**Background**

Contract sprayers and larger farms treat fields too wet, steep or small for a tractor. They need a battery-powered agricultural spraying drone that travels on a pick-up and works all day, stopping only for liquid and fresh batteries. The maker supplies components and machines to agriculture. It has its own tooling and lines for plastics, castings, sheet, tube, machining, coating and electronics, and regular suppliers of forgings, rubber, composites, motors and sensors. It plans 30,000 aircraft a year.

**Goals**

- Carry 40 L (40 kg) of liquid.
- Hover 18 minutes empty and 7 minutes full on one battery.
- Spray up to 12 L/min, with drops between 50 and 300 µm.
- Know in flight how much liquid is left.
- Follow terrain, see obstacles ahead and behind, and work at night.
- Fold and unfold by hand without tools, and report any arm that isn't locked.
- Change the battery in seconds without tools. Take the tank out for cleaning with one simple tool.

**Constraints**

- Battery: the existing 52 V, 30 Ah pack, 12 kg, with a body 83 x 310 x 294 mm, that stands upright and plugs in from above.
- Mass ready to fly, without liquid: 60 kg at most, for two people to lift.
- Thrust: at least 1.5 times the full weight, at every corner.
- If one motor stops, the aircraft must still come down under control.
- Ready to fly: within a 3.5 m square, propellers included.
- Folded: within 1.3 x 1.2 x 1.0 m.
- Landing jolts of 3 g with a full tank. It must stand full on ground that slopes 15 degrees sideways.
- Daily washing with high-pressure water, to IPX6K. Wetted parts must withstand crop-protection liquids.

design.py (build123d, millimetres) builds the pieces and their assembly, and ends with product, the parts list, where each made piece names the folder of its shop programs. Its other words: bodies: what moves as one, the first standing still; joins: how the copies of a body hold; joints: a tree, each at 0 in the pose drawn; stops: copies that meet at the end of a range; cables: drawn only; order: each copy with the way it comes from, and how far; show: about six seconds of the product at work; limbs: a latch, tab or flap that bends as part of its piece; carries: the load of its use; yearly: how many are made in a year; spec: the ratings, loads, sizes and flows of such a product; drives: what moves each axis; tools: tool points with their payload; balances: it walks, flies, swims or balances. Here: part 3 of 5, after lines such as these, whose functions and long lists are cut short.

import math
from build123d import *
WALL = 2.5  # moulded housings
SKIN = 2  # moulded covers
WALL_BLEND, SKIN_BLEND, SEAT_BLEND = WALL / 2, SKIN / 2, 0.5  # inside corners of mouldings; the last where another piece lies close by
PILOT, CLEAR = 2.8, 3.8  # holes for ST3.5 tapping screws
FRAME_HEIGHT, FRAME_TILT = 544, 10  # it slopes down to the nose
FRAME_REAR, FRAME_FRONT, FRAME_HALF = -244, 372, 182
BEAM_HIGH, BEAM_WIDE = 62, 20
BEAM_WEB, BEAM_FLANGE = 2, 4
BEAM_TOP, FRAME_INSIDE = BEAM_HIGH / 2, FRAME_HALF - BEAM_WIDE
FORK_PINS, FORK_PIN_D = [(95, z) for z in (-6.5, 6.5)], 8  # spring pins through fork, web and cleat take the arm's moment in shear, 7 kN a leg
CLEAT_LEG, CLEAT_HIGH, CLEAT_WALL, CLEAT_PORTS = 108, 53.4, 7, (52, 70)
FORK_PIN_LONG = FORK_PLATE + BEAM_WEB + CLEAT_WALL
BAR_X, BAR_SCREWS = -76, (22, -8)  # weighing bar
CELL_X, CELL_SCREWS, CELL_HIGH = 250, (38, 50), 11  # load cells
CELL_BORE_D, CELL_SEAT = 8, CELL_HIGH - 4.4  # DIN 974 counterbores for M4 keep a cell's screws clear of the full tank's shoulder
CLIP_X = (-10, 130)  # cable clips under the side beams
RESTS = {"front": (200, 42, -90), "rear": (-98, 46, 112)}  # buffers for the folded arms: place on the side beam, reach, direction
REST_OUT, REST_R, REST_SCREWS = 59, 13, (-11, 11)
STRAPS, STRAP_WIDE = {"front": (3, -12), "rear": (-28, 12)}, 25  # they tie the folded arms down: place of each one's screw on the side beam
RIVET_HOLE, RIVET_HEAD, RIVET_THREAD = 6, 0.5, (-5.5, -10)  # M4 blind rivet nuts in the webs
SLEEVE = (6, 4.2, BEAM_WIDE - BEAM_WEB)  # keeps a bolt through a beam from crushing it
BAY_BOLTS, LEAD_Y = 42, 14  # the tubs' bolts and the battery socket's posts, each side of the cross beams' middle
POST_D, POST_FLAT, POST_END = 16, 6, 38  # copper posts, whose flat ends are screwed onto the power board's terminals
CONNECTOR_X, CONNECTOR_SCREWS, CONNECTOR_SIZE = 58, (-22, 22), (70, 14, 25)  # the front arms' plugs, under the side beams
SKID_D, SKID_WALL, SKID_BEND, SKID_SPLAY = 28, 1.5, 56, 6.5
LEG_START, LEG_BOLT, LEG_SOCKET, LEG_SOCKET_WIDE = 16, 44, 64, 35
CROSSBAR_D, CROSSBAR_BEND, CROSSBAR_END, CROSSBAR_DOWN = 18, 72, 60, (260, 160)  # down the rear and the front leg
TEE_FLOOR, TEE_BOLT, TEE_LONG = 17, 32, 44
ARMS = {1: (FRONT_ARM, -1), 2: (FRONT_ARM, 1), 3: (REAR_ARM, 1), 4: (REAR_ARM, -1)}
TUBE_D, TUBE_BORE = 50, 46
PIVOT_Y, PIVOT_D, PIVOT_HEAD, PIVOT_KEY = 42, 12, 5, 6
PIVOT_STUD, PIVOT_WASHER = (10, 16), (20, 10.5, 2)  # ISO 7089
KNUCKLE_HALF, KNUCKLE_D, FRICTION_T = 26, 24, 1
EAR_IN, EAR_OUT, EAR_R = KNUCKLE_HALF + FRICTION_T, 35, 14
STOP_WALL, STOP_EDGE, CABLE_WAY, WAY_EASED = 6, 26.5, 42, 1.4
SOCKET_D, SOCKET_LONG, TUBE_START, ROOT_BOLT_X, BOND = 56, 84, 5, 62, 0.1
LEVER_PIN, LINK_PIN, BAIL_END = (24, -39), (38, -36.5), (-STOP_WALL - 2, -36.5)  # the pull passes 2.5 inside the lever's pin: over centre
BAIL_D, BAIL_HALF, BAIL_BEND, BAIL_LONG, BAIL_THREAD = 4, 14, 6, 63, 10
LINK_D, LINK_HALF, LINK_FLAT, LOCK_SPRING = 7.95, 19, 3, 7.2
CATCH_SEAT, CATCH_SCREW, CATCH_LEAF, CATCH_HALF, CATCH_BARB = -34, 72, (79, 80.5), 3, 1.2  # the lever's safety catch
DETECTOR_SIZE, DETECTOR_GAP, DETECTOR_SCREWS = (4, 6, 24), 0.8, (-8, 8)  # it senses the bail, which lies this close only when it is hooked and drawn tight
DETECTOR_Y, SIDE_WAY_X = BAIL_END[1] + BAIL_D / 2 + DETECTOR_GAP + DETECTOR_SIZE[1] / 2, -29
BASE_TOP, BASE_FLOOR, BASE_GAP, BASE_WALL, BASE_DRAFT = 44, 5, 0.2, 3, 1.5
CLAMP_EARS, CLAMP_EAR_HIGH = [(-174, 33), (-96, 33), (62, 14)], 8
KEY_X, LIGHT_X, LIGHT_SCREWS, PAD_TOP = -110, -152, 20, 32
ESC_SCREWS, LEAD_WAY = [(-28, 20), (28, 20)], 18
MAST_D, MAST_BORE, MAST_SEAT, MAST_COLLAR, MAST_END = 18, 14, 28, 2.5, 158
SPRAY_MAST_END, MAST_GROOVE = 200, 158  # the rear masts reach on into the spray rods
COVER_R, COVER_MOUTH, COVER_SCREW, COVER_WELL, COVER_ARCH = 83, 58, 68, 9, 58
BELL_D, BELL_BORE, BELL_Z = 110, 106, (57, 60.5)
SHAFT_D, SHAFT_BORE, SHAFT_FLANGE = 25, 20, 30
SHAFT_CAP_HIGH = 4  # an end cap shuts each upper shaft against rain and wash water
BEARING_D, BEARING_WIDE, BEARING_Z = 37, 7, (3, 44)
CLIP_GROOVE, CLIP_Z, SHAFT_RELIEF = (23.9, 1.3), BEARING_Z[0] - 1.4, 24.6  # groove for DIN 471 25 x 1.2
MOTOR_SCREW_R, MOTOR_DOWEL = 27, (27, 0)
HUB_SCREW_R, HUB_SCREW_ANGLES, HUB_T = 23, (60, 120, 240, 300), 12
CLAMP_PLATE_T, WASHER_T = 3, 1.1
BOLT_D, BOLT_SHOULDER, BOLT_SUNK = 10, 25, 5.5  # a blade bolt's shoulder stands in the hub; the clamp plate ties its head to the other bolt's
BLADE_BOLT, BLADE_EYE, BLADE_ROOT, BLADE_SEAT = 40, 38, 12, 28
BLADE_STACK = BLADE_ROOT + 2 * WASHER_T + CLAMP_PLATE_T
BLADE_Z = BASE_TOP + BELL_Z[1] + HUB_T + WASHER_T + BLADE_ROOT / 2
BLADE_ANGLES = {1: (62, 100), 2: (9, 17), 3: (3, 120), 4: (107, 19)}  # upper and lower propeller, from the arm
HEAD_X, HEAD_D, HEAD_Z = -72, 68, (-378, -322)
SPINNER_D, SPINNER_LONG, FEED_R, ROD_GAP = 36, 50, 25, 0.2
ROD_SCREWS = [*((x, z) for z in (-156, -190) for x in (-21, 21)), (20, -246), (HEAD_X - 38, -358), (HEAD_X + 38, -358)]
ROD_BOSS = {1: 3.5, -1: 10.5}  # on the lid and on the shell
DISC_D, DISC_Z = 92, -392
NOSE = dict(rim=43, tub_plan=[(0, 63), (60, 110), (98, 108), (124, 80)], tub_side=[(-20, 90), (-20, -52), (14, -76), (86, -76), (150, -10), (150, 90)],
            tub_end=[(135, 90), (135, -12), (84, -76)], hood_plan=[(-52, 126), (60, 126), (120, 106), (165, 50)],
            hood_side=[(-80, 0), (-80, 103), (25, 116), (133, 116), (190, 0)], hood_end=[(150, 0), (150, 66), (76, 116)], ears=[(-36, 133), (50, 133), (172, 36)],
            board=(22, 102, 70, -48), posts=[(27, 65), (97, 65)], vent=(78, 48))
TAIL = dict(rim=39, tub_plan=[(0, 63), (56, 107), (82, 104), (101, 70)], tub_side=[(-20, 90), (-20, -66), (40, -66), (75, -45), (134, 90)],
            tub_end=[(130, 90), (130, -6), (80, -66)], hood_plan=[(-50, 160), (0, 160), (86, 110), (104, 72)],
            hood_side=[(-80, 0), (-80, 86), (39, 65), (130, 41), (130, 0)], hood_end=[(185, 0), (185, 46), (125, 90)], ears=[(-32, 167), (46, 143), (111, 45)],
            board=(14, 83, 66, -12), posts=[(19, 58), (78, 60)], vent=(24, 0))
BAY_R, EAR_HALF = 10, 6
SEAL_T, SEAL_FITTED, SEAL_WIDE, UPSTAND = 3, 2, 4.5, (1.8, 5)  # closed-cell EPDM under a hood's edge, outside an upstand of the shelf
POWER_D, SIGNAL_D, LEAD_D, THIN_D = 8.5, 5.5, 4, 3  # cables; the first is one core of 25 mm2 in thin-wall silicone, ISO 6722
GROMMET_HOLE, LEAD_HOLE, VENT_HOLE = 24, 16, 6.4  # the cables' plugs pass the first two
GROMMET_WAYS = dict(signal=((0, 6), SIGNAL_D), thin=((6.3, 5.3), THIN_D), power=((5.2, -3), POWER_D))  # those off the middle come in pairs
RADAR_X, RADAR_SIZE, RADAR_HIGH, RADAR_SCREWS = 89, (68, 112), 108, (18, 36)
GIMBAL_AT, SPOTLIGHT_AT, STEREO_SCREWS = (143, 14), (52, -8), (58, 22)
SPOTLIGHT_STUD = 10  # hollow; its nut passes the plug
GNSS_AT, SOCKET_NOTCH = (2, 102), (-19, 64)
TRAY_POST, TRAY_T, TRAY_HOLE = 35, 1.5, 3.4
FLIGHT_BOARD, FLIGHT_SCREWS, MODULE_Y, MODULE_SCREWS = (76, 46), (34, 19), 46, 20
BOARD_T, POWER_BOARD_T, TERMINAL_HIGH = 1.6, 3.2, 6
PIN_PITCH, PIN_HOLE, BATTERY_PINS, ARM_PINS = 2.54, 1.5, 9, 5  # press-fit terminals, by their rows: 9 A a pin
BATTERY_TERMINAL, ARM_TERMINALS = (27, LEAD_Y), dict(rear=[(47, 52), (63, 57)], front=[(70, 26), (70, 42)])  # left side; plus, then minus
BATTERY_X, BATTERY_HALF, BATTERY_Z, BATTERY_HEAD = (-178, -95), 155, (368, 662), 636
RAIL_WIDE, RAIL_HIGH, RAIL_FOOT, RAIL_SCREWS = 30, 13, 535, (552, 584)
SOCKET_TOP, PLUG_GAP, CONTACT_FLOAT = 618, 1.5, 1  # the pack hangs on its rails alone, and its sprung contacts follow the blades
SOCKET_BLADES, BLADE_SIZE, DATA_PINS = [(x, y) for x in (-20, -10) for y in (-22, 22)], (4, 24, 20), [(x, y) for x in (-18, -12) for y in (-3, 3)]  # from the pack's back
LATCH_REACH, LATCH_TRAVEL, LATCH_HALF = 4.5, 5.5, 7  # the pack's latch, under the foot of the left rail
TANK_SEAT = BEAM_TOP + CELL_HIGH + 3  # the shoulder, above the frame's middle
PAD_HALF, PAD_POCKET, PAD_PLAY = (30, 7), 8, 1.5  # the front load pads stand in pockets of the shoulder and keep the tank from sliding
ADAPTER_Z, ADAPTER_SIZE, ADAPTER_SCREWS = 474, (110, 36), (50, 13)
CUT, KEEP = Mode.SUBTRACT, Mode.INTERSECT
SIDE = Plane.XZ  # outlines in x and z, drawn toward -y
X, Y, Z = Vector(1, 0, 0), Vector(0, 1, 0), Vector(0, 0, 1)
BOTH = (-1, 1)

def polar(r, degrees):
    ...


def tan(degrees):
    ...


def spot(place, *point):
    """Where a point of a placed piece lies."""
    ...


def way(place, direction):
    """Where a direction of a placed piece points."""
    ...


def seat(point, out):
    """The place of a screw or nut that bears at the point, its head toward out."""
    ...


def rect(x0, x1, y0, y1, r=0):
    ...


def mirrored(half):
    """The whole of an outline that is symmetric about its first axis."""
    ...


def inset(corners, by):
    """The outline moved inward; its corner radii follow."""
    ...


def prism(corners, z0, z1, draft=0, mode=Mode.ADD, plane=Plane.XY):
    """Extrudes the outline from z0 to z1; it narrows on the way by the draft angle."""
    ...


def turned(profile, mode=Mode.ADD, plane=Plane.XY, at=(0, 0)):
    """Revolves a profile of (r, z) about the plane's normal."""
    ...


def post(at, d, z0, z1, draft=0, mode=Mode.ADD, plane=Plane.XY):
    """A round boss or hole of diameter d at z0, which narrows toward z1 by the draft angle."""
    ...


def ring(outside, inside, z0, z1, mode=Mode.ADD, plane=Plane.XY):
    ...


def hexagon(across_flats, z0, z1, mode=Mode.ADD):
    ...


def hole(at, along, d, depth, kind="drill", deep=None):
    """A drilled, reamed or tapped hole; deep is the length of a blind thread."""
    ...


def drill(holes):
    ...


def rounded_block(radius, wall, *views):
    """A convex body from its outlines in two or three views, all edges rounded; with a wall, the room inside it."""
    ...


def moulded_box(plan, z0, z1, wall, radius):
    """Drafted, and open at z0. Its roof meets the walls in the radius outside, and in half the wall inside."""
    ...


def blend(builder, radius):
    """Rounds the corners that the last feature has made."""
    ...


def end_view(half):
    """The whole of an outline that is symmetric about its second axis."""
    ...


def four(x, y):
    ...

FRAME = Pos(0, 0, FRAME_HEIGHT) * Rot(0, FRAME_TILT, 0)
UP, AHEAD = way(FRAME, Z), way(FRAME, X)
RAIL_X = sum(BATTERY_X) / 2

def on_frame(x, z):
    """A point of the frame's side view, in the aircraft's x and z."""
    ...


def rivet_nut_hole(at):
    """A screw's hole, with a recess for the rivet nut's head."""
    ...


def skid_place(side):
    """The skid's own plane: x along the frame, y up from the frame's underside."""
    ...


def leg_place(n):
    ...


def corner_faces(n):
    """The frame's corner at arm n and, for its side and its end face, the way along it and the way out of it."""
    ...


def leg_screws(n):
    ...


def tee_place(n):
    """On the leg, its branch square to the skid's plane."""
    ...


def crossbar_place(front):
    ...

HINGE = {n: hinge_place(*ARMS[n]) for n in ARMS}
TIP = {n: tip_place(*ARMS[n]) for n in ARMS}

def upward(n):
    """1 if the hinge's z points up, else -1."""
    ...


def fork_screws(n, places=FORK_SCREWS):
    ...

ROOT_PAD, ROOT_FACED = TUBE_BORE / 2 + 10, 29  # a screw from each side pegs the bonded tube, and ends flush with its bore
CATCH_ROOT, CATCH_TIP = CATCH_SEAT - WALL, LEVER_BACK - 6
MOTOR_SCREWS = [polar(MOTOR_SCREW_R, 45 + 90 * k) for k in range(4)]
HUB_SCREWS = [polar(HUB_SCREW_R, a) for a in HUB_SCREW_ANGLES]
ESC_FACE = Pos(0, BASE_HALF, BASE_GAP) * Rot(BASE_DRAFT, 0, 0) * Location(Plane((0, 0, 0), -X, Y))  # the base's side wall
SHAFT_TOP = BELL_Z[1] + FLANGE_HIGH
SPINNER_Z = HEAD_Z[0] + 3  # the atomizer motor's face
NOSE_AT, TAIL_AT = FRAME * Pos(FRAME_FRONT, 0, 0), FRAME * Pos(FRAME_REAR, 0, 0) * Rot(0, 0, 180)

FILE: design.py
SHELF_SCREWS = [(-BEAM_WIDE / 2, s * (FRAME_HALF - CLEAT_PORTS[1])) for s in BOTH]
TUB_DRAFT, HOOD_DRAFT = 1, 7


def tub_body(bay, wall):
    plan = inset(mirrored(bay["tub_plan"]), -(bay["rim"] + 30 - BEAM_TOP) * tan(TUB_DRAFT))
    return rounded_block(BAY_R, wall, (plan, Plane.XY, bay["rim"] + 30, -100, TUB_DRAFT), (bay["tub_side"], SIDE), (end_view(bay["tub_end"]), Plane.YZ))


def hood_body(bay, wall):
    plan, foot = inset(mirrored(bay["hood_plan"]), -25 * tan(HOOD_DRAFT)), bay["rim"] + SEAL_FITTED
    with BuildPart() as body:
        add(rounded_block(BAY_R, wall, (plan, Plane.XY, bay["rim"] - 25, 130, HOOD_DRAFT), (bay["hood_side"], SIDE), (end_view(bay["hood_end"]), Plane.YZ)))
        split(bisect_by=Plane.XY.offset(foot))
        if bay is TAIL:
            prism(inset(socket_notch(), -wall), bay["rim"] - 1, 100, -HOOD_DRAFT, CUT)
            fillet(body.edges(Select.NEW).filter_by_position(Axis.Z, foot + 1, 100), SKIN + SKIN_BLEND - wall)
    return body.part


def socket_notch():
    return rect(-100, SOCKET_NOTCH[0], -SOCKET_NOTCH[1], SOCKET_NOTCH[1], 5)


def shelf_outline(bay):
    x, y = SOCKET_NOTCH
    notch = [(x, y, 5), (bay["hood_plan"][0][0], y, 1)] if bay is TAIL else []
    return mirrored([*notch, *((x, y, BAY_R) for x, y in bay["hood_plan"])])


def ear_outline(x, y):
    """A lug on the rim, at the side or at the end."""
    h, out = EAR_HALF, math.copysign(EAR_HALF, y)
    return rect(x - 2 * h, x + h, y - h, y + h, 4) if abs(y) < 100 else rect(x - h, x + h, *sorted((y - 3 * out, y + out)), 4)


def tub_wall(bay, k, part, z, side=1):
    """A place on the outside of the tub's upright wall from corner k - 1 to corner k of its plan; z points outward."""
    plan = mirrored(bay["tub_plan"])
    a, b = (Vector(p[0], side * p[1]) for p in (plan[k - 1], plan[k]))
    out = Z.cross(b - a).normalized() * side
    at = a + (b - a) * part - out * (BEAM_TOP - z) * tan(TUB_DRAFT) + Z * z
    return Location(Plane(at, Z.cross(out), out - Z * tan(TUB_DRAFT)))


def back_wall(bay, y, z):
    return tub_wall(bay, 0, 0.5 + y / (2 * bay["tub_plan"][0][1]), z)


SPOTLIGHTS = [tub_wall(NOSE, 4, 0.5 + s * SPOTLIGHT_AT[0] / (2 * NOSE["tub_plan"][3][1]), SPOTLIGHT_AT[1]) for s in BOTH]


def grommets(bay):
    """Toward the right and left arm, then under the cross beam."""
    return [*(tub_wall(bay, 1, 0.55, 0, s) for s in BOTH), *(back_wall(bay, s * 34, -44) for s in BOTH)]


NOSE_LEADS = [back_wall(NOSE, s * 10.5, -42) for s in BOTH]  # from the rear load cell, and from the tank


def tub_holes(bay):
    places = [*((p, GROMMET_HOLE) for p in grommets(bay)), *((back_wall(bay, s * BAY_BOLTS, 8), 5) for s in BOTH), *((p, SPOTLIGHT_STUD + 0.5) for p in SPOTLIGHTS if bay is NOSE),
              *((p, LEAD_HOLE) for p in NOSE_LEADS if bay is NOSE), *((back_wall(bay, s * LEAD_Y, 0), POST_D + 2) for s in BOTH if bay is TAIL)]
    return [hole(spot(p, 0, 0, 0.1), way(p, -Z), d, WALL + 1) for p, d in places]


GIMBAL_SCREWS = [(GIMBAL_AT[0], s * 14) for s in BOTH]


def tub_openings(bay):
    """Moulded holes: place, diameter, and the underside of the wall that they pass."""
    shelf, floor = bay["rim"] - WALL, bay["tub_end"][-1][1]
    holes = [*((at, 4.8, BEAM_TOP) for at in SHELF_SCREWS), (bay["vent"], VENT_HOLE, floor)]
    if bay is NOSE:
        holes += [*((at, 3.4, shelf) for at in GIMBAL_SCREWS), ((GIMBAL_AT[0], 0), LEAD_HOLE, shelf),
                  *(((STEREO_SCREWS[0], s * STEREO_SCREWS[1]), 4.5, floor) for s in BOTH), ((STEREO_SCREWS[0], 0), LEAD_HOLE, floor)]
    return holes

def make_tub(bay, drilled=True):
    """Holds the boards. Its shelf lies on the cross beam and carries the hood. Gasket and grommets seal the bay, and it breathes through a membrane."""
    rim, board_z = bay["rim"], bay["board"][3]
    with BuildPart() as tub:
        add(tub_body(bay, 0))
        split(bisect_by=Plane.XY.offset(rim - 1), keep=Keep.BOTTOM)
        with BuildPart() as shelf:
            prism([(x, y, BAY_R) for x, y in mirrored(bay["hood_plan"])], rim - WALL, rim)
            with BuildPart():
                prism(inset(shelf_outline(bay), SEAL_WIDE + 0.2), rim - 1, rim + UPSTAND[1], 1.5)
                prism(inset(shelf_outline(bay), SEAL_WIDE + 0.2 + UPSTAND[0]), rim - 1, rim + UPSTAND[1], -1.5, CUT)
            blend(shelf, SEAT_BLEND)
            for at in mirrored(bay["ears"]):
                prism(ear_outline(*at), rim - WALL, rim)
                post(at, 7, rim - 1, rim - 5.5, 1)
                post(at, 7, rim, rim + SEAL_FITTED, 1)
                post(at, PILOT, rim + SEAL_FITTED, rim - 5.5, mode=CUT)
            for at in SHELF_SCREWS:
                post(at, 15, rim - 1, BEAM_TOP, 2)
                blend(shelf, WALL_BLEND)
                post(at, 10, rim, BEAM_TOP + WALL, 2, CUT)
            if bay is TAIL:
                prism(socket_notch(), 0, 100, mode=CUT)
        blend(tub, WALL_BLEND)
        with BuildPart(mode=CUT) as room:
            add(tub_body(bay, WALL))
            for at in mirrored(bay["posts"]):
                post(at, 7, board_z, -100, -1.5, CUT)
                blend(room, WALL_BLEND)
        for at in mirrored(bay["posts"]):
            post(at, 3.2, board_z - 13, -100, -1.5, CUT)  # the posts are cored from below
            post(at, 4, board_z, board_z - 9, mode=CUT)  # for M3 heat-set inserts
        for at, d, z in tub_openings(bay):
            post(at, d, z, z + WALL, mode=CUT)
        if drilled:
            drill(tub_holes(bay))
    return tub.part


HOOD_TOP = NOSE["hood_side"][2][1]
RADAR_HOLES = [*(((RADAR_X + x, y), 4.5) for x, y in four(*RADAR_SCREWS)), ((RADAR_X, 0), LEAD_HOLE)]
TAIL_ROOF = [Vector(x, 0, z) for x, z in TAIL["hood_side"][1:3]]
GNSS = [seat(TAIL_ROOF[0] + (TAIL_ROOF[1] - TAIL_ROOF[0]) * ((GNSS_AT[0] - TAIL_ROOF[0].X) / (TAIL_ROOF[1].X - TAIL_ROOF[0].X)) + Y * s * GNSS_AT[1], (TAIL_ROOF[1] - TAIL_ROOF[0]).cross(Y)) for s in BOTH]
TAIL_HOOD_HOLES = [hole(p.position, way(p, -Z), 6.5, SKIN + 1) for p in GNSS]


def make_hood(bay, drilled=True):
    """Its ears stand on the shelf's bosses, which set how far its edge squeezes the gasket."""
    foot = bay["rim"] + SEAL_FITTED
    with BuildPart() as hood:
        add(hood_body(bay, 0))
        for at in mirrored(bay["ears"]):
            prism(ear_outline(*at), foot, foot + WALL)
            post(at, CLEAR + 0.4, foot, foot + WALL, mode=CUT)
        add(hood_body(bay, SKIN), mode=CUT)
        if bay is NOSE:
            for at, d in RADAR_HOLES:
                post(at, d, HOOD_TOP - SKIN, HOOD_TOP, mode=CUT)
        elif drilled:
            drill(TAIL_HOOD_HOLES)
    return hood.part


TRAY_X = sum(NOSE["board"][:2]) / 2
TRAY_OUTLINE = rect(NOSE["board"][0] - 1, NOSE["board"][1] + 1, -NOSE["board"][2] - 1, NOSE["board"][2] + 1, 5)
FLIGHT_POSTS = [(TRAY_X + x, y) for x, y in four(*FLIGHT_SCREWS)]
TRAY_HOLES = [*mirrored(NOSE["posts"]), *FLIGHT_POSTS, *((TRAY_X + x, y) for x, y in four(MODULE_SCREWS, MODULE_Y))]


def holed_plate(corners, thick, holes, d):
    with BuildPart() as plate:
        prism(corners, 0, thick)
        with Locations(*holes):
            Hole(d / 2)
    return plate.part


def make_module_tray():
    return holed_plate(TRAY_OUTLINE, TRAY_T, TRAY_HOLES, TRAY_HOLE)


def centred(size, r=0):
    return rect(-size[0] / 2, size[0] / 2, -size[1] / 2, size[1] / 2, r)


def bay_board(bay, thick):
    x0, x1, half, _ = bay["board"]
    return holed_plate(rect(x0, x1, -half, half), thick, mirrored(bay["posts"]), 3.2)


def make_power_board():
    with BuildPart() as board:
        add(bay_board(TAIL, POWER_BOARD_T))
        for places, rows in (([BATTERY_TERMINAL], BATTERY_PINS), *((pair, ARM_PINS) for pair in ARM_TERMINALS.values())):
            with Locations(*mirrored(places)), GridLocations(PIN_PITCH, PIN_PITCH, rows, rows):
                Hole(PIN_HOLE / 2)
    return board.part


def make_cable_board():
    return bay_board(NOSE, BOARD_T)


def make_flight_board():
    return holed_plate(centred(FLIGHT_BOARD), BOARD_T, four(*FLIGHT_SCREWS), 3.2)


def make_adapter_board():
    (x, y), feed = ADAPTER_PORTS["pump"], ADAPTER_PORTS["feed"]
    with BuildPart() as board:
        add(holed_plate(centred(ADAPTER_SIZE), BOARD_T, four(*ADAPTER_SCREWS), 3.2))
        with Locations((x, y), (-x, y), feed), Locations((0, PLUG_PEG[0])):
            Hole(PLUG_PEG[1] / 2)
    return board.part


FLIGHT_COVER_HIGH, FLIGHT_COVER_WALL = 14, 1.6
FLIGHT_WINDOW = [(-12, -1), (12, -1), (11, 9), (-11, 9)]


def make_flight_cover():
    """Keeps draughts off the barometer; z = 0 is the top of the flight board."""
    plan = inset(centred(FLIGHT_BOARD, 1), -3)
    with BuildPart() as cover:
        add(moulded_box(plan, 0, FLIGHT_COVER_HIGH, FLIGHT_COVER_WALL, 1.5 * FLIGHT_COVER_WALL))
        for at in four(*FLIGHT_SCREWS):
            post(at, 5.4, 0, FLIGHT_COVER_HIGH - 1, -0.7)
            blend(cover, FLIGHT_COVER_WALL / 2)
            post(at, 2.4, 0, 10, 0.6, CUT)
        for s in BOTH:
            prism(FLIGHT_WINDOW, s * (FLIGHT_BOARD[0] / 2 + 5), s * FLIGHT_BOARD[0] / 2, mode=CUT, plane=Plane.YZ)
    return cover.part


# ---------------------------------------------------------------- bought units
GROOVE_FLOOR, LATCH_Z = FRAME_INSIDE - RAIL_HIGH - 0.4, (RAIL_FOOT - 14, BATTERY_HEAD + 20)


def make_battery():
    (x0, x1), (z0, z1) = BATTERY_X, BATTERY_Z
    with BuildPart() as battery:
        prism(rect(x0 + 2, x1 - 2, 2 - BATTERY_HALF, BATTERY_HALF - 2, 8), z0, z1 - 2)
        for a, b in ((z0, z0 + 16), (BATTERY_HEAD - 16, z1)):
            prism(rect(x0, x1, -BATTERY_HALF, BATTERY_HALF, 10), a, b)
        chamfer(battery.edges().group_by(Axis.Z)[-1], 4)
        prism(rect(x0 - 26, x0 + 6, -50, 50, 5), SOCKET_TOP + PLUG_GAP, z1 - 6)  # plug
        for x, y in SOCKET_BLADES:
            mouth, slot = Plane((x0 + x, y, SOCKET_TOP)), centred(BLADE_SIZE)
            prism(inset(slot, -CONTACT_FLOAT - 0.5), 0, 7, 12, CUT, mouth)
            prism(centred((BLADE_SIZE[0], BLADE_SIZE[1] + 2 * CONTACT_FLOAT)), 0, BLADE_SIZE[2] + 2, mode=CUT, plane=mouth)
        for x, y in DATA_PINS:
            turned([(0, 0), (2.9, 0), (1, 5), (1, 14), (0, 14)], CUT, Plane((x0 + x, y, SOCKET_TOP)))
        prism(rect(RAIL_X - LATCH_HALF - 0.2, RAIL_X + LATCH_HALF + 0.2, GROOVE_FLOOR - 6 - LATCH_TRAVEL, GROOVE_FLOOR - 2), LATCH_Z[0] - 0.2, LATCH_Z[1] + 0.2, mode=CUT)
        for low, high in ((LATCH_Z[0], RAIL_FOOT - 0.3), (BATTERY_HEAD + 6, LATCH_Z[1])):
            prism(rect(RAIL_X - LATCH_HALF - 0.2, RAIL_X + LATCH_HALF + 0.2, GROOVE_FLOOR - 2, 170), low - 0.2, high + 0.2, mode=CUT)
        for s in BOTH:
            prism(rect(RAIL_X - RAIL_WIDE / 2 - 0.3, RAIL_X + RAIL_WIDE / 2 + 0.3, s * (FRAME_INSIDE - RAIL_HIGH - 0.4), s * 170), z0, BATTERY_HEAD, mode=CUT)
        for y in range(-120, 121, 30):
            for x in (x0 + 2, x1 - 2):
                prism(rect(x - 1.5, x + 1.5, y - 5, y + 5), z0 + 30, z0 + 170, mode=CUT)  # cooling channels
        prism(end_view([(70, z1 - 1), (56, z1 + 22, 8)]), RAIL_X - 22, RAIL_X - 4, plane=Plane.YZ)  # handle
        prism(end_view([(58, z1), (50, z1 + 14, 4)]), RAIL_X - 22, RAIL_X - 4, mode=CUT, plane=Plane.YZ)
        post((RAIL_X + 20, 0), 16, z1, z1 + 2)  # power button
    return battery.part


def make_battery_latch():
    """Button and pawl on one sprung slide; the pawl's ramp rides over the rail as the pack goes in."""
    (low, high), back, front, tip = LATCH_Z, GROOVE_FLOOR - 6, GROOVE_FLOOR - 2, FRAME_INSIDE - RAIL_HIGH + LATCH_REACH
    with BuildPart() as latch:
        prism([(back, low), (GROOVE_FLOOR, low), (tip, RAIL_FOOT - 2.5), (tip, RAIL_FOOT - 0.3), (front, RAIL_FOOT - 0.3), (front, BATTERY_HEAD + 6), (BATTERY_HALF + 6, BATTERY_HEAD + 6, 1), (BATTERY_HALF + 6, high, 1), (back, high)],
              RAIL_X - LATCH_HALF, RAIL_X + LATCH_HALF, plane=Plane.YZ)
    return latch.part


SOCKET_EAR, POST_SEAT = 6, TAIL["board"][3] + POWER_BOARD_T + TERMINAL_HIGH


def make_battery_socket():
    face, x = FRAME_REAR + BEAM_WIDE, BATTERY_X[0]
    low, high = on_frame(face, -14), on_frame(face, BEAM_TOP)
    with BuildPart() as socket:
        prism([low, (x - 3, low[1], 4), (x - 3, SOCKET_TOP), (high[0] + 2, SOCKET_TOP), high], -35, 35, plane=SIDE)
        across = Plane(FRAME * Plane.YZ.location)
        prism(rect(-BAY_BOLTS - 8, BAY_BOLTS + 8, -2, 18, 5), face, face + SOCKET_EAR, plane=across)
        for s in BOTH:
            post((s * BAY_BOLTS, 8), 4.5, face, face + SOCKET_EAR, mode=CUT, plane=across)
            with BuildPart():  # a post
                turned([(0, -BEAM_WIDE), (POST_D / 2, -BEAM_WIDE), (POST_D / 2, POST_END - 1), (POST_D / 2 - 1, POST_END), (0, POST_END)], plane=Plane(TAIL_AT * Plane.YZ.location), at=(s * LEAD_Y, 0))
                for start, end in ((POST_SEAT, -POST_D), (POST_SEAT + POST_FLAT, POST_D)):
                    prism(rect(TAIL["board"][0] - 2, POST_END, -30, 30), start, end, mode=CUT, plane=Plane(TAIL_AT))
                post((BATTERY_TERMINAL[0], s * LEAD_Y), 9, -POST_D, POST_D, mode=CUT, plane=Plane(TAIL_AT))
        for at, y in SOCKET_BLADES:
            foot = Plane((x + at, y, SOCKET_TOP))
            prism(centred(BLADE_SIZE), 0, BLADE_SIZE[2] - 3, plane=foot)
            prism(centred(BLADE_SIZE), BLADE_SIZE[2] - 3, BLADE_SIZE[2], 20, plane=foot)
        for at, y in DATA_PINS:
            turned([(0, 0), (1, 0), (1, 10), (0.4, 12), (0, 12)], plane=Plane((x + at, y, SOCKET_TOP)))
    return socket.part


def make_front_radar():
    upright = Plane.XY.rotated((0, -FRAME_TILT, 0))
    with BuildPart() as radar:
        prism(centred(RADAR_SIZE, 28), -12, RADAR_HIGH, 0.5, plane=upright)
        fillet(radar.faces().sort_by(Axis.Z)[-1].edges(), 6)
        split(bisect_by=Plane.XY)
        prism(inset(centred(RADAR_SIZE, 28), -2), 0, 9, 8)
        for at in four(*RADAR_SCREWS):
            post(at, 4, 0, 8, mode=CUT)
        post((0, 0), LEAD_HOLE + 4, 0, 2, mode=CUT)  # round its cable
    return radar.part


def make_rear_radar():
    """Hangs under the rear cross beam; z = 0 is the beam's underside."""
    with BuildPart() as radar:
        prism([(7, -28, 4), (41, -22, 4), (50, -88, 6), (14, -92, 6)], -48, 48, plane=SIDE)
        fillet(radar.faces().filter_by(Axis.Y).edges(), 3)
        prism([(-8, 0), (22, 0), (30, -28), (8, -30), (8, -4), (-8, -4)], -18, 18, plane=SIDE)
        for s in BOTH:
            post((0, s * 12), 4.5, -4, 0, mode=CUT)
    return radar.part


def make_stereo_camera():
    """On its own arm under the nose; z = 0 is the tub's floor."""
    bar = Plane.XY.rotated((0, 14, 0))
    with BuildPart() as camera:
        prism([(-12, 0), (34, 0), (62, 8), (70, -14), (30, -12), (-12, -9, 3)], -32, 32, plane=SIDE)
        with BuildPart():
            prism(rect(58, 108, -72, 72, 10), 0, 28, plane=bar)
            fillet(edges().filter_by(lambda e: abs(e.tangent_at().dot(bar.z_dir)) < 0.1), 5)
        for s in BOTH:
            post((s * 52, 14), 14, 105, 110, mode=CUT, plane=Plane(bar.location * Plane.YZ.location))  # lenses
            post((0, s * STEREO_SCREWS[1]), 4, -7, 0, mode=CUT)
        post((0, 0), LEAD_HOLE + 4, -2, 0, mode=CUT)  # round its cable
    return camera.part


GIMBAL_DROP = NOSE["rim"] - WALL - GIMBAL_AT[1]


def make_gimbal_yoke():
    with BuildPart() as yoke:
        prism([(-12, GIMBAL_DROP), (14, GIMBAL_DROP), (11, -11, 9), (-11, -11, 9)], -30, 30, plane=SIDE)
        prism(rect(-20, 20, -17, 17), -20, GIMBAL_DROP - 7, mode=CUT)
        post((0, 0), 6.1, -24, 24, mode=CUT, plane=SIDE)
        for _, y in GIMBAL_SCREWS:
            post((0, y), 3, GIMBAL_DROP - 6.5, GIMBAL_DROP, mode=CUT)
        post((0, 0), LEAD_HOLE + 4, GIMBAL_DROP - 2, GIMBAL_DROP, mode=CUT)  # round its cable
    return yoke.part


def make_pilot_camera():
    with BuildPart() as camera:
        turned(mirrored([(0, 23.9), (3, 23.9), (3, 16.8), (15, 16.8, 4)]), plane=SIDE)
        turned([(0, 8), (8, 8), (8, 17), (6, 17), (6, 16), (0, 16.6)], plane=Plane.YZ)
    return camera.part


def make_spotlight():
    with BuildPart() as light:
        turned([(0, -10), (SPOTLIGHT_STUD / 2, -10), (SPOTLIGHT_STUD / 2, 0), (13, 0), (17, 8), (17, 17), (15, 17), (15, 15), (0, 17)])
    return light.part


def make_gnss_antenna():
    with BuildPart() as antenna:
        turned([(0, -10), (3, -10), (3, 0), (24, 0), (22, 12), (20, 13), (19, 36, 6), (0, 36)])
    return antenna.part


def make_radio_antenna():
    with BuildPart() as antenna:
        turned([(0, -18), (MAST_BORE / 2 - 0.05, -18), (MAST_BORE / 2 - 0.05, 0), (9, 0), (9, 5), (6, 12), (5, 92, 3), (0, 92)])
    return antenna.part


def make_position_light():
    with BuildPart() as light:
        prism(rect(-25, 25, -10, 10, 6), 0, 2)
        prism(rect(-15, 15, -10, 10, 7), 2, 18, 5)
        fillet(light.edges().group_by(Axis.Z)[-1], 4)
        ring(5.6, 3.6, TUBE_BORE / 2 - PAD_TOP - 1, 0)  # bush for its lead
        for s in BOTH:
            post((s * LIGHT_SCREWS, 0), 3.4, 0, 2, mode=CUT)
    return light.part


def make_speed_controller():
    with BuildPart() as esc:
        prism(rect(-40, 40, -29, 29, 5), 0, 25)
        for x in range(-18, 19, 6):
            prism(rect(x - 1.8, x + 1.8, -30, 30), 16, 25, mode=CUT)  # fins
        for at in ESC_SCREWS:
            post(at, 3.4, 0, 4, mode=CUT)
            post(at, 8, 4, 25, mode=CUT)
    return esc.part


def make_module():
    with BuildPart() as module:
        prism(rect(-28, 28, -16, 16, 3), 0, 18)
        for y in (-10, -5, 0, 5, 10):
            prism(rect(-30, 30, y - 1.2, y + 1.2), 15, 18, mode=CUT)
        for s in BOTH:
            post((s * MODULE_SCREWS, 0), 3, 0, 8, mode=CUT)
    return module.part


def make_load_cell():
    with BuildPart() as cell:
        prism([(-56, 0), (-32, 0), (-32, 2), (6, 2), (6, CELL_HIGH), (-56, CELL_HIGH)], -6, 6, plane=SIDE)
        prism(rect(-26, -8, 4, 9, 2.4), -6, 6, mode=CUT, plane=SIDE)
        post((0, 0), 10, CELL_HIGH, CELL_HIGH + 1)
        prism(centred([2 * v for v in PAD_HALF], 3), CELL_HIGH + 1, TANK_SEAT + PAD_POCKET - BEAM_TOP)  # load pad
        fillet(cell.edges().group_by(Axis.Z)[-1], 2)
        for d in CELL_SCREWS:
            post((-d, 0), 4.5, 0, CELL_SEAT, mode=CUT)
            post((-d, 0), CELL_BORE_D, CELL_SEAT, CELL_HIGH, mode=CUT)
    return cell.part


def make_cable_saddle():
    """z points down from the side beam."""
    with BuildPart() as clip:
        prism(rect(-6, 8, -6, 6, 3), 0, 1.5)
        prism(rect(-11, 11, 0, 24, 4), 6, 14, plane=Plane.YZ)
        prism(rect(-9.5, 9.5, 1.5, 22.5, 2.5), 6, 14, mode=CUT, plane=Plane.YZ)
        post((0, 0), 4.5, 0, 2, mode=CUT)
    return clip.part


def make_arm_strap():
    """Wound up, as in flight, behind its end plate; z points out from the side beam, y toward the folded arm. One solid"""
    h = STRAP_WIDE / 2
    with BuildPart() as strap:
        prism(rect(1 - h, h - 1, -20, 7, 4), 0, WALL)
        prism(rect(-41, -7, 0, 20, 9), -h, h, plane=Plane.YZ)
        rivet_nut_hole((0, 0))
    return strap.part


def make_arm_connector():
    """Plug and socket, mated, on their plate; z points out from the side beam, y up. One solid"""
    long, high, wide = CONNECTOR_SIZE
    with BuildPart() as connector:
        prism(rect(-BEAM_TOP - high, -BEAM_TOP - 0.3, WALL - wide, WALL, 3), -long / 2, long / 2, plane=Plane.YZ)
        prism(rect(CONNECTOR_SCREWS[0] - 7, CONNECTOR_SCREWS[1] + 7, -BEAM_TOP - 8, 7, 5), 0, WALL)
        for x in CONNECTOR_SCREWS:
            rivet_nut_hole((x, 0))
    return connector.part


def grommet_ways(*kinds):
    return [((s * x, y), d) for (x, y), d in (GROMMET_WAYS[kind] for kind in kinds) for s in (BOTH if x else (1,))]


GROMMETS = {"Grommet": (GROMMET_HOLE, grommet_ways(*GROMMET_WAYS)), "Signal grommet": (GROMMET_HOLE, grommet_ways("signal", "thin")), "Lead grommet": (LEAD_HOLE, [((0, 0), LEAD_D)])}
GROMMET_FLANGE = 1.2


def make_grommet(size, ways):
    """A soft plug, tight in its hole and on each cable. A knife cut from the rim to each way lets the cable in with its plug on; the cuts are left out"""
    r = size / 2
    with BuildPart() as grommet:
        turned([(0, GROMMET_FLANGE), (r + 1, GROMMET_FLANGE), (r + 1, 0), (r + 0.2, 0), (r + 0.2, -WALL), (r + 0.6, -WALL - 0.4), (r - 0.2, -WALL - 1.4), (0, -WALL - 1.4)])
        for at, d in ways:
            post(at, d - 0.3, GROMMET_FLANGE, -WALL - 1.4, 0.5, CUT)
    return grommet.part


def make_breather():
    r = VENT_HOLE / 2
    with BuildPart() as vent:
        turned([(0, 4), (6, 4, 1.5), (6, 0), (r, 0), (r, -WALL), (r + 0.4, -WALL - 0.1), (r - 0.4, -WALL - 3), (0, -WALL - 3)])
    return vent.part


def make_cable_bush(bore, wall=1):
    """Lines a bore; it is squeezed as it goes in."""
    r = bore / 2
    with BuildPart() as bush:
        turned([(r - wall, -22), (r - 0.3, -22), (r + 0.15, -21), (r + 0.15, 0), (r + 2, 0), (r + 2, 1.5), (r - wall, 1.5, 1)])
    return bush.part


def make_shaft_cap():
    """Sealing end cap 20 x 4: a steel cup in a rubber skin, 0.3 larger than the bore, as a shaft seal to DIN 3760 is. One solid"""
    r = SHAFT_BORE / 2 + 0.15
    with BuildPart() as cap:
        turned([(0, 0), (r, 0), (r, 1 - SHAFT_CAP_HIGH), (r - 0.5, -SHAFT_CAP_HIGH), (r - 1.5, -SHAFT_CAP_HIGH), (r - 1.5, -1.5), (0, -1.5)])
    return cap.part


def make_o_ring():
    with BuildPart() as o_ring:
        Torus(22.2, 1)
    return o_ring.part


# ---------------------------------------------------------------- standard parts
CAP_HEADS = {3: (5.5, 2.5), 4: (7, 3), 5: (8.5, 4), 6: (10, 5)}  # ISO 4762: head, key
BUTTON_HEADS = {3: (5.7, 2), 4: (7.6, 2.5), 5: (9.5, 3)}  # ISO 7380
NUTS = {4: (7, 3.2, 5), 5: (8, 4.7, 6.2), 10: (16, 8.4, 11.4)}  # across flats, hexagon, overall
THIN_NUTS = {6: (10, 3.2, 3.2), 10: (16, 5, 5), 16: (19, 3, 3)}


def shank(d, length):
    return [(0, -length), (0.4 * d, -length), (d / 2, 0.1 * d - length), (d / 2, 0)]


def make_cap_screw(d, length):
    head, key = CAP_HEADS[d]
    with BuildPart() as screw:
        turned([*shank(d, length), (head / 2, 0), (head / 2, 0.9 * d), (head / 2 - 0.1 * d, d), (0, d)])
        hexagon(key, 0.45 * d, d, CUT)
    return screw.part


def make_button_screw(d, length):
    head, key = BUTTON_HEADS[d]
    with BuildPart() as screw:
        turned([*shank(d, length), (head / 2, 0), (head / 2, 0.1 * d), (0.4 * head, 0.35 * d), (0.42 * d, 0.55 * d), (0, 0.55 * d)])
        hexagon(key, 0.15 * d, d, CUT)
    return screw.part


def make_tapping_screw(d, length):
    with BuildPart() as screw:
        turned([(0, -length), (0.1 * d, -length), (d / 2, 0.8 * d - length), (d / 2, 0), (0.94 * d, 0), (0.94 * d, 0.48 * d), (0.63 * d, 0.83 * d), (0, 0.83 * d)])
        for size in ((d, 0.2 * d), (0.2 * d, d)):
            prism(centred(size), 0.4 * d, d, mode=CUT)
    return screw.part


def make_blade_bolt():
    """ISO 7379, shoulder 10 x 25, M8"""
    r, top = BOLT_D / 2 - 0.015, BOLT_SHOULDER + 7
    with BuildPart() as screw:
        turned([(0, -13), (3.3, -13), (4, -12.3), (4, -2.8), (3.1, -2.8), (3.1, 0), (r - 0.3, 0), (r, 0.3), (r, BOLT_SHOULDER), (8, BOLT_SHOULDER), (8, top - 0.6), (7.4, top), (0, top)])
        hexagon(5, top - 4.2, top, CUT)
    return screw.part


def make_nut(d, sizes=NUTS):
    flats, high, overall = sizes[d]
    with BuildPart() as nut:
        hexagon(flats, 0, high)
        if overall > high:
            post((0, 0), 0.94 * flats, high, overall, 15)
        post((0, 0), d, 0, overall, mode=CUT)
    return nut.part


def make_spring_pin(d, length):
    """ISO 8752, 0.3 to 0.6 larger than its drilled hole when free; drawn all but closed up."""
    r = d / 2 + 0.03
    with BuildPart() as pin:
        turned([(0.6 * r, 0), (0.8 * r, 0), (r, 0.4 * r), (r, length - 0.4 * r), (0.8 * r, length), (0.6 * r, length)])
        prism(rect(-0.12 * r, 0.12 * r, -d, 0), 0, length, mode=CUT)
    return pin.part


def make_rivet_nut():
    """M4 with a reduced head, swollen into its hole; the fold behind the web is left out"""
    r = RIVET_HOLE / 2
    with BuildPart() as nut:
        turned([(2, RIVET_THREAD[1]), (r - 0.4, RIVET_THREAD[1]), (r, RIVET_THREAD[1] + 0.4), (r, 0), (3.45, 0), (3.45, RIVET_HEAD), (2.35, RIVET_HEAD), (2.35, RIVET_THREAD[0]), (2, RIVET_THREAD[0])])
    return nut.part


def make_insert():
    with BuildPart() as insert:
        ring(4, 3, -6, 0)
    return insert.part


def make_standoff():
    with BuildPart() as standoff:
        hexagon(5.5, 0, TRAY_POST)
        post((0, 0), 3, -7, 0)
        post((0, 0), 3, TRAY_POST - 8, TRAY_POST, mode=CUT)
    return standoff.part


# ---------------------------------------------------------------- where each copy goes, in the order of assembly
PLACES, BODIES, JOINS, ORDER = {}, {"frame": []}, [], []


def put(piece, place, body="frame"):
    PLACES.setdefault(piece, []).append(place)
    name = f"{piece}-{len(PLACES[piece])}"
    BODIES.setdefault(body, []).append(name)
    return name


def step(steps, names, come, travel):
    steps.append({"put": names, "from": come, "travel": travel} if any("put" in s for s in steps) else {"put": names})
    return names


def fit(steps, piece, place, come=Z, travel=40, body="frame", to=None, by=None):
    """One copy, which comes from a direction of its own; to and by name its join."""
    name = step(steps, [put(piece, place, body)], way(place, come), travel)[0]
    if to:
        JOINS.append([name, to, by])
    return name


def fit_all(steps, piece, places, body="frame", travel=25):
    """Screws, nuts and the like, each along its own axis."""
    if all((way(p, Z) - way(places[0], Z)).length < 1e-6 for p in places):
        return step(steps, [put(piece, p, body) for p in places], way(places[0], Z), travel)
    return [fit(steps, piece, p, Z, travel, body) for p in places]


def mount(steps, name, group, come, travel):
    steps.append({"group": name, "steps": group})
    step(steps, ["@" + name], come, travel)


def pattern(place, points, z, down=False):
    return [place * Pos(x, y, z) * Rot(180 * down, 0, 0) for x, y in points]


def cleat_place(n):
    corner, ((a, _), (b, _)) = corner_faces(n)
    return Location(Plane(corner, a if a.cross(b).dot(UP) > 0 else b, UP))


def rest_place(n):
    arm, side = ARMS[n]
    x, _, direction = RESTS[arm["rest"]]
    ahead, up = polar(1, direction)
    return Location(Plane(spot(FRAME, x, side * FRAME_HALF, 0), (AHEAD * ahead + UP * up).cross(Y * side), Y * side))


def strap_place(n):
    arm, side = ARMS[n]
    x, z = STRAPS[arm["rest"]]
    toward = UP * math.copysign(1, z)
    return Location(Plane(spot(FRAME, x, side * FRAME_HALF, z), toward.cross(Y * side), Y * side))


CELLS = [*(FRAME * Pos(CELL_X, s * (FRAME_HALF - BEAM_WIDE / 2), BEAM_TOP) for s in BOTH), FRAME * Pos(BAR_X, 0, BEAM_TOP - PAD_POCKET) * Rot(0, 0, 90)]
REAR_RADAR = FRAME * Pos(FRAME_REAR + BEAM_WIDE / 2, 0, -BEAM_TOP)


def assemble_frame():
    front = []
    fit(ORDER, "Rear cross beam", FRAME * Pos(FRAME_REAR + BEAM_WIDE / 2, 0, 0) * Rot(0, 0, 90))
    fit(front, "Front cross beam", FRAME * Pos(FRAME_FRONT - BEAM_WIDE / 2, 0, 0) * Rot(0, 0, -90))
    for n, (_, side) in ARMS.items():
        step(front if n < 3 else ORDER, [put("Corner cleat", cleat_place(n))], Y * side, 130)
    for side, name in ((-1, "Right side beam"), (1, "Left side beam")):
        fit(ORDER, name, FRAME * Pos(0, side * (FRAME_HALF - BEAM_WIDE / 2), 0), X, 130)
    mount(ORDER, "front end", front, AHEAD, 130)
    fit(ORDER, "Weighing bar", FRAME * Pos(BAR_X, 0, -PAD_POCKET), Z, 70)
    for s in BOTH:
        for piece, y in (("Crush sleeve", FRAME_HALF - SLEEVE[2]), ("Cap screw M4x30", FRAME_HALF)):
            fit_all(ORDER, piece, [FRAME * seat((BAR_X, s * y, z - PAD_POCKET), Y * s) for z in BAR_SCREWS], travel=40)
    for n in ARMS:
        steps, detector = [], HINGE[n] * Location(Plane((-STOP_WALL, DETECTOR_Y, 0), Z, -X))
        fork = fit(steps, f"Hinge fork {n}", HINGE[n])
        fit(steps, "Arm detector", detector, Z, 10)
        fit_all(steps, "Button screw M3x8", pattern(detector, [(x, 0) for x in DETECTOR_SCREWS], DETECTOR_SIZE[0]), travel=12)
        mount(ORDER, f"fork unit {n}", steps, way(HINGE[n], X), 130)
        for k in (0, 4):
            fit_all(ORDER, "Cap screw M6x16", [seat(*s) for s in fork_screws(n)[k:k + 4]])
        for pin in fit_all(ORDER, "Fork pin", [seat(*s) * Pos(0, 0, -FORK_PIN_LONG) for s in fork_screws(n, FORK_PINS)]):
            JOINS.extend([pin, held, "press"] for held in (fork, f"Corner cleat-{n}"))


def assemble_gear():
    gear = []
    for side, arms in ((1, (2, 3)), (-1, (1, 4))):
        steps = []
        fit(steps, "Skid", skid_place(side))
        for n in arms:
            leg, tee = leg_place(n), tee_place(n)
            step(steps, [put("Crossbar tee", tee)], way(leg, -Z), CROSSBAR_DOWN[n < 3] + 20)
            fit(steps, "Button screw M4x40", tee * Pos(0, 0, SKID_D / 2 + 3.1), Z, 50)
            fit(steps, "Lock nut M4", tee * Rot(180, 0, 0) * Pos(0, 0, SKID_D / 2 + 3.1))
            fit(steps, f"Leg socket {n}", leg, -Z, 70)
            fit(steps, "Button screw M5x45", leg * seat((LEG_SOCKET_WIDE / 2 + 0.06, 0, LEG_BOLT), X), Z, 55)
            fit(steps, "Lock nut M5", leg * seat((-LEG_SOCKET_WIDE / 2 - 0.06, 0, LEG_BOLT), -X))
        mount(gear, "left skid" if side > 0 else "right skid", steps, way(tee, -X), 50)
        for n, name in zip(arms, ("Front crossbar", "Rear crossbar") if side > 0 else ()):
            step(gear, [put(name, crossbar_place(n < 3))], way(tee, X), 50)
    for n in ARMS:
        fit(gear, "Cap screw M4x30", tee_place(n) * Pos(TEE_BOLT, 0, CROSSBAR_D / 2 + 3.1))
        fit(gear, "Lock nut M4", tee_place(n) * Rot(180, 0, 0) * Pos(TEE_BOLT, 0, CROSSBAR_D / 2 + 3.1))
    mount(ORDER, "landing gear", gear, -UP, 80)
    for n in ARMS:
        fit_all(ORDER, "Cap screw M4x20", [seat(p, -UP) for p in leg_screws(n)])


def fit_on_web(piece, place, screws, travel=40):
    beam = "Left side beam-1" if place.position.Y > 0 else "Right side beam-1"
    JOINS.extend([nut, beam, "crimp"] for nut in fit_all(ORDER, "Rivet nut M4", pattern(place, screws, 0)))  # upset with a pulling tool
    fit(ORDER, piece, place, Z, travel)
    fit_all(ORDER, "Cap screw M4x12", pattern(place, screws, WALL))


def assemble_fittings():
    for cell in CELLS:
        fit(ORDER, "Load cell", cell)
        fit_all(ORDER, "Cap screw M4x12", pattern(cell, [(-d, 0) for d in CELL_SCREWS], CELL_SEAT))
    for s in BOTH:
        fit_on_web("Battery rail", Location(Plane((RAIL_X, s * FRAME_INSIDE, 0), X * s, -Y * s)), [(0, y) for y in RAIL_SCREWS])
        fit_on_web("Arm connector", FRAME * Location(Plane((CONNECTOR_X, s * FRAME_HALF, 0), -X * s, Y * s)), [(x, 0) for x in CONNECTOR_SCREWS])
        for x in CLIP_X:
            clip = FRAME * Pos(x, s * (FRAME_HALF - BEAM_WIDE / 2), -BEAM_TOP) * Rot(180, 0, 0)
            fit(ORDER, "Cable saddle", clip)
            fit(ORDER, "Button screw M4x8", clip * Pos(0, 0, 1.5))
    for n, (arm, _) in ARMS.items():
        fit_on_web(f"{arm['rest'].capitalize()} arm rest", rest_place(n), [(0, z) for z in REST_SCREWS])
        fit_on_web("Arm strap", strap_place(n), [(0, 0)])
    fit(ORDER, "Rear radar", REAR_RADAR, -Z)
    fit_all(ORDER, "Button screw M4x8", pattern(REAR_RADAR, [(0, -12), (0, 12)], -4, True))


LEVELS = {"upper": Location(), "lower": Rot(180, 0, 0)}
MOTORS = {}  # rotor joint: stator and magnet ring


def motor_place(n, level):
    return TIP[n] * LEVELS[level] * Pos(0, 0, BASE_TOP)


def rotor_place(n, level):
    return TIP[n] * Rot(0, 0, BLADE_ANGLES[n][level == "lower"]) * LEVELS[level] * Pos(0, 0, BASE_TOP)

def assemble_motor(n, level):
    """A motor on its half of the base."""
    arm, rotor, at, turning, steps, bell_steps = f"arm {n}", f"{level} rotor {n}", motor_place(n, level), rotor_place(n, level), [], []
    carrier = fit(steps, "Stator carrier", at, body=arm)
    fit(steps, "Motor dowel", at * Pos(*MOTOR_DOWEL, -3), -Z, 15, arm, carrier, "press")
    bell = fit(bell_steps, "Motor bell", turning, body=rotor)
    shaft = fit(bell_steps, "Motor shaft", turning, Z, 75, rotor, bell, "press")
    magnets = fit(bell_steps, "Motor magnet rotor", turning, -Z, 65, rotor, bell, "glue")
    for z, s in zip(BEARING_Z, BOTH):
        outer, inner = step(steps, [put("Bearing outer ring", at * Pos(0, 0, z), arm), put("Bearing inner ring", at * Pos(0, 0, z), rotor)], way(at, Z * s), 25)
        JOINS.extend([[outer, carrier, "press"], [inner, shaft, "press"]])  # the inner rings are a push fit (j5), so that the bell pulls off
    MOTORS[rotor] = [fit(steps, "Motor stator", at, Z, 50, arm, carrier, "glue"), magnets]
    mount(steps, f"{level} bell {n}", bell_steps, way(at, Z), 65)
    fit(steps, "Shaft circlip", turning * Pos(0, 0, CLIP_Z + 0.05), -Z, 15, rotor, shaft, "snap")
    base = fit(steps, "Motor base", TIP[n] * LEVELS[level], -Z, 20, arm)
    fit_all(steps, "Cap screw M4x12", pattern(at, MOTOR_SCREWS, -BASE_FLOOR, True), arm)
    if level == "lower":
        mast = fit(steps, "Mast" if n < 3 else "Spray mast", TIP[n] * LEVELS[level], -Z, SPRAY_MAST_END + 10, arm, base, "press")
        fit(steps, "Cable bush", TIP[n] * Pos(0, 0, MAST_COLLAR - MAST_SEAT), Z, 50, arm, mast, "press")
    else:
        fit(steps, "Shaft cap", turning * Pos(0, 0, SHAFT_TOP), Z, 15, rotor, shaft, "press")
    return steps, base


def assemble_arm(n):
    arm, at, tip, steps = f"arm {n}", HINGE[n], TIP[n], []
    upright = Rot(90 - 90 * upward(n), 0, 0)
    root = fit(steps, "Arm root", at, body=arm)
    tube = fit(steps, f"Arm tube {n}", at, X, 100, arm, root, "glue")
    bolt, pivot = at * Pos(ROOT_BOLT_X, 0, 0) * upright, at * Pos(0, PIVOT_Y, 0) * upright
    fit_all(steps, "Button screw M5x10", [bolt * flip * Pos(0, 0, ROOT_PAD) for flip in LEVELS.values()], arm)
    fit(steps, "Lock catch", at, -Y, 20, arm)
    fit(steps, "Button screw M3x8", at * seat((CATCH_SCREW, CATCH_ROOT, 0), -Y), body=arm)
    for level, flip in LEVELS.items():
        motor, base = assemble_motor(n, level)
        mount(steps, f"{level} motor {n}", motor, way(tip * flip, Z), 50)
        JOINS.append([base, tube, "clamp"])
    for flip in LEVELS.values():
        half = tip * flip
        fit(steps, "Button screw M5x10", half * Pos(KEY_X, 0, PAD_TOP), body=arm)
        fit_all(steps, "Cap screw M5x16", pattern(half, CLAMP_EARS, CLAMP_EAR_HIGH), arm, 20)
    for flip in LEVELS.values():
        fit(steps, "Speed controller", tip * flip * ESC_FACE, body=arm)
        fit_all(steps, "Button screw M3x8", pattern(tip * flip * ESC_FACE, ESC_SCREWS, 4), arm)
    light = tip * LEVELS["lower"] * Pos(LIGHT_X, 0, PAD_TOP)
    fit(steps, "Red position light" if n < 3 else "Green position light", light, body=arm)
    fit_all(steps, "Button screw M3x8", pattern(light, [(s * LIGHT_SCREWS, 0) for s in BOTH], 2), arm)
    for level, flip in LEVELS.items():
        fit(steps, f"{level.capitalize()} motor cover", tip * flip, Z, 170, arm)
        fit_all(steps, "Button screw M4x8", pattern(tip * flip, [(s * COVER_SCREW, 0) for s in BOTH], PAD_TOP + SKIN), arm)
    for flip in LEVELS.values():
        fit(steps, "Friction plate", pivot * flip * Pos(0, 0, KNUCKLE_HALF), Z, 15, arm, root, "press")
    mount(ORDER, f"arm unit {n}", steps, way(at, X), 60)
    fit(ORDER, "Pivot pin", pivot * Rot(180, 0, 0) * Pos(0, 0, EAR_OUT), Z, 95)  # from below, where the folded blades pass its low head
    fit(ORDER, "Pivot washer", pivot * Pos(0, 0, EAR_OUT), Z, 20)
    fit(ORDER, "Lock nut M10", pivot * Pos(0, 0, EAR_OUT + PIVOT_WASHER[2]), Z, 20)

    lock, link = [], f"lock bail {n}"
    lever = fit(lock, "Lock lever", at, body=f"lock lever {n}")
    fit(lock, "Lever sleeve", at, X, 40, f"lock lever {n}", lever, "press")
    fit(lock, "Link shaft", at * Pos(*LINK_PIN, 0), Z, 35, link)
    mount(ORDER, f"lock {n}", lock, way(at, -Y), 30)
    fit(ORDER, "Lever pin", at * Pos(*LEVER_PIN, 0) * upright * Pos(0, 0, -7), Z, 20, f"lock lever {n}", lever, "press")
    ORDER.append({"put": [put("Lock bail", at * Pos(*BAIL_END, 0), link)], "path": [way(at, -X) * 22, way(at, -Y) * 12]})
    for piece, x in (("Lock spring", LINK_FLAT), ("Lock nut M4", LINK_FLAT + LOCK_SPRING)):
        fit_all(ORDER, piece, [at * seat((LINK_PIN[0] + x, LINK_PIN[1], s * BAIL_HALF), X) for s in BOTH], link, 60)


BLADES = {}  # blade joint: its rotor, place, hand, copy and washer


def hand_of(n, level):
    return 1 if (n % 2 == 1) == (level == "upper") else -1


def assemble_propeller(n, level):
    """Built face up on the bench, and screwed to the bell as one."""
    rotor, hub, out = f"{level} rotor {n}", rotor_place(n, level) * Pos(0, 0, BELL_Z[1]), 1 if level == "upper" else -1
    hand, bolts, steps = hand_of(n, level), [(s * BLADE_BOLT, 0) for s in (1, -1)], []
    joints = [f"{level} blade {n}{letter}" for letter in "ab"]
    fit(steps, "Propeller hub", hub, body=rotor)
    washers = fit_all(steps, "Blade washer", pattern(hub, bolts, HUB_T), rotor)
    for k, joint in enumerate(joints):
        at = TIP[n] * Rot(0, 0, BLADE_ANGLES[n][out < 0] + 180 * k) * Pos(BLADE_BOLT, 0, out * BLADE_Z)
        blade = fit(steps, "Propeller blade CCW" if hand > 0 else "Propeller blade CW", at, Z * out, 20, joint)
        BLADES[joint] = dict(rotor=rotor, level=level, at=at, hand=hand, copy=blade, washer=washers[k])
    fit_all(steps, "Blade washer", pattern(hub, bolts, HUB_T + WASHER_T + BLADE_ROOT), rotor)
    fit(steps, "Clamp plate", hub * Pos(0, 0, HUB_T + 2 * WASHER_T + BLADE_ROOT), body=rotor)
    fit_all(steps, "Blade spring", pattern(hub, bolts, HUB_T + BLADE_STACK), rotor)
    fit_all(steps, "Blade bolt", pattern(hub, bolts, HUB_T - BOLT_SUNK), rotor, 45)
    mount(ORDER, f"{level} propeller {n}", steps, way(hub, Z), 110)
    heads = fit_all(ORDER, "Cap screw M5x20", pattern(hub, HUB_SCREWS, HUB_T), rotor, 40)
    for k, joint in enumerate(joints):
        BLADES[joint]["stops"] = [heads[2 * k - 1], heads[2 * k]][::out]


def assemble_spray_rod(n):
    arm, disc, tip, steps, discs = f"arm {n}", f"spray disc {n}", TIP[n], [], []
    head = tip * Pos(HEAD_X, 0, 0)
    half = fit(steps, "Spray rod shell", tip, body=arm)
    motor, shaft = MOTORS[disc] = step(steps, [put("Atomizer motor", head * Pos(0, 0, SPINNER_Z), arm), put("Atomizer motor shaft", head * Pos(0, 0, SPINNER_Z), disc)], way(tip, Y), 40)
    fit(steps, "Feed nozzle", head * Pos(FEED_R, 0, HEAD_Z[0]), Y, 20, arm)
    mount(ORDER, f"spray rod {n}", steps, way(tip, -Y), 40)
    lid = fit(ORDER, "Spray rod lid", tip, Y, 40, arm)
    fit_all(ORDER, "Tapping screw 3.5x13", [tip * seat((x, ROD_BOSS[1], z), Y) for x, z in ROD_SCREWS], arm)
    JOINS.extend([shell, held, "clamp"] for shell in (half, lid) for held in (f"Spray mast-{n - 2}", motor))
    lower = fit(discs, "Spray disc", head * Pos(0, 0, DISC_Z), body=disc)
    fit(discs, "Spray disc ring", head * Pos(0, 0, DISC_Z + SKIN + 2), Z, 15, disc, lower, "weld")
    mount(ORDER, f"double disc {n}", discs, way(tip, -Z), 25)
    fit(ORDER, "Button screw M3x8", head * Pos(0, 0, DISC_Z) * Rot(180, 0, 0), body=disc)


def fit_studded(steps, piece, place, wall, nut):
    fit(steps, piece, place)
    fit(steps, nut, place * Rot(180, 0, 0) * Pos(0, 0, wall), Z, 20)


def assemble_tub(bay, at, name, steps):
    tub = f"{name} tub-1"
    for place in pattern(at, mirrored(bay["posts"]), bay["board"][3]):
        fit(steps, "Insert M3", place, Z, 12, to=tub, by="press")  # knurled, and melted in
    for place in grommets(bay):
        fit(steps, "Grommet" if bay is TAIL else "Signal grommet", at * place, Z, 8, to=tub, by="snap")
    fit(steps, "Breather", at * seat((*bay["vent"], bay["tub_end"][-1][1]), -Z), Z, 10, to=tub, by="snap")
    fit(steps, f"{name} gasket", at * Pos(0, 0, bay["rim"]), Z, 15, to=tub, by="glue")  # self-adhesive
    mount(ORDER, f"{name.lower()} unit", steps, UP, 160)
    fit_all(ORDER, "Cap screw M4x16", pattern(at, SHELF_SCREWS, BEAM_TOP + WALL))


def bolt_tub(bay, at):
    fit_all(ORDER, "Crush sleeve", [at * seat((-BEAM_WEB, s * BAY_BOLTS, 8), -X) for s in BOTH])
    if bay is TAIL:
        step(ORDER, [put("Battery socket", Location())], AHEAD, 65)
    fit_all(ORDER, "Cap screw M4x30" if bay is NOSE else "Cap screw M4x35", [at * seat((-BEAM_WIDE - SOCKET_EAR * (bay is TAIL), s * BAY_BOLTS, 8), -X) for s in BOTH], travel=40)
    fit_all(ORDER, "Lock nut M4", [at * seat((WALL + 0.45, s * BAY_BOLTS, 8), X) for s in BOTH], travel=12)


def close_bay(bay, at, name, steps):
    mount(ORDER, f"{name} lid", steps, UP, 80)
    fit_all(ORDER, "Tapping screw 3.5x9.5", pattern(at, mirrored(bay["ears"]), bay["rim"] + SEAL_FITTED + WALL))


GIMBAL = NOSE_AT * Pos(GIMBAL_AT[0], 0, GIMBAL_AT[1])
TRAY_Z = NOSE["board"][3] + BOARD_T + TRAY_POST
FLIGHT_Z = TRAY_Z + TRAY_T + 4


def assemble_nose():
    at, steps, tray, hood, floor = NOSE_AT, [], [], [], NOSE["tub_end"][-1][1]
    tub = fit(steps, "Nose tub", at)
    for x, z in ((GIMBAL_AT[0], NOSE["rim"] - WALL), (STEREO_SCREWS[0], floor)):
        fit(steps, "Lead grommet", at * seat((x, 0, z), -Z), Z, 8, to=tub, by="snap")
    for place in NOSE_LEADS:
        fit(steps, "Lead grommet", at * place, Z, 8, to=tub, by="snap")
    for place in SPOTLIGHTS:
        fit_studded(steps, "Spotlight", at * place, WALL, "Thin nut M10")
    MOTORS["camera tilt"] = step(steps, [put("Camera gimbal", GIMBAL), put("Pilot camera", GIMBAL, "camera tilt")], -UP, 50)
    fit_all(steps, "Button screw M3x8", pattern(at, GIMBAL_SCREWS, NOSE["rim"]))
    fit(steps, "Stereo camera", at * Pos(STEREO_SCREWS[0], 0, floor), -Z)
    fit_all(steps, "Button screw M4x8", pattern(at, mirrored([STEREO_SCREWS]), floor + WALL))
    assemble_tub(NOSE, at, "Nose", steps)
    bolt_tub(NOSE, at)
    fit(ORDER, "Cable distribution board", at * Pos(0, 0, NOSE["board"][3]), Z, 110)
    fit_all(ORDER, "Standoff", pattern(at, mirrored(NOSE["posts"]), NOSE["board"][3] + BOARD_T))
    fit(tray, "Module tray", at * Pos(0, 0, TRAY_Z))
    for s, name in zip(BOTH, ("Radio module", "Spray module")):
        fit(tray, name, at * Pos(TRAY_X, s * MODULE_Y, TRAY_Z + TRAY_T))
    fit_all(tray, "Button screw M3x8", pattern(at * Pos(TRAY_X, 0, 0), four(MODULE_SCREWS, MODULE_Y), TRAY_Z, True))
    fit_all(tray, "Board spacer", pattern(at, FLIGHT_POSTS, TRAY_Z + TRAY_T))
    fit(tray, "Flight controller board", at * Pos(TRAY_X, 0, FLIGHT_Z))
    fit(tray, "Flight module cover", at * Pos(TRAY_X, 0, FLIGHT_Z + BOARD_T))
    fit_all(tray, "Tapping screw 2.9x16", pattern(at, FLIGHT_POSTS, TRAY_Z, True))
    mount(ORDER, "modules", tray, UP, 70)
    fit_all(ORDER, "Button screw M3x8", pattern(at, mirrored(NOSE["posts"]), TRAY_Z + TRAY_T))
    roof = fit(hood, "Nose hood", at)
    fit(hood, "Lead grommet", at * Pos(RADAR_X, 0, HOOD_TOP), Z, 8, to=roof, by="snap")
    fit(hood, "Front radar", at * Pos(RADAR_X, 0, HOOD_TOP))
    fit_all(hood, "Button screw M4x8", pattern(at * Pos(RADAR_X, 0, 0), four(*RADAR_SCREWS), HOOD_TOP - SKIN, True))
    close_bay(NOSE, at, "nose", hood)
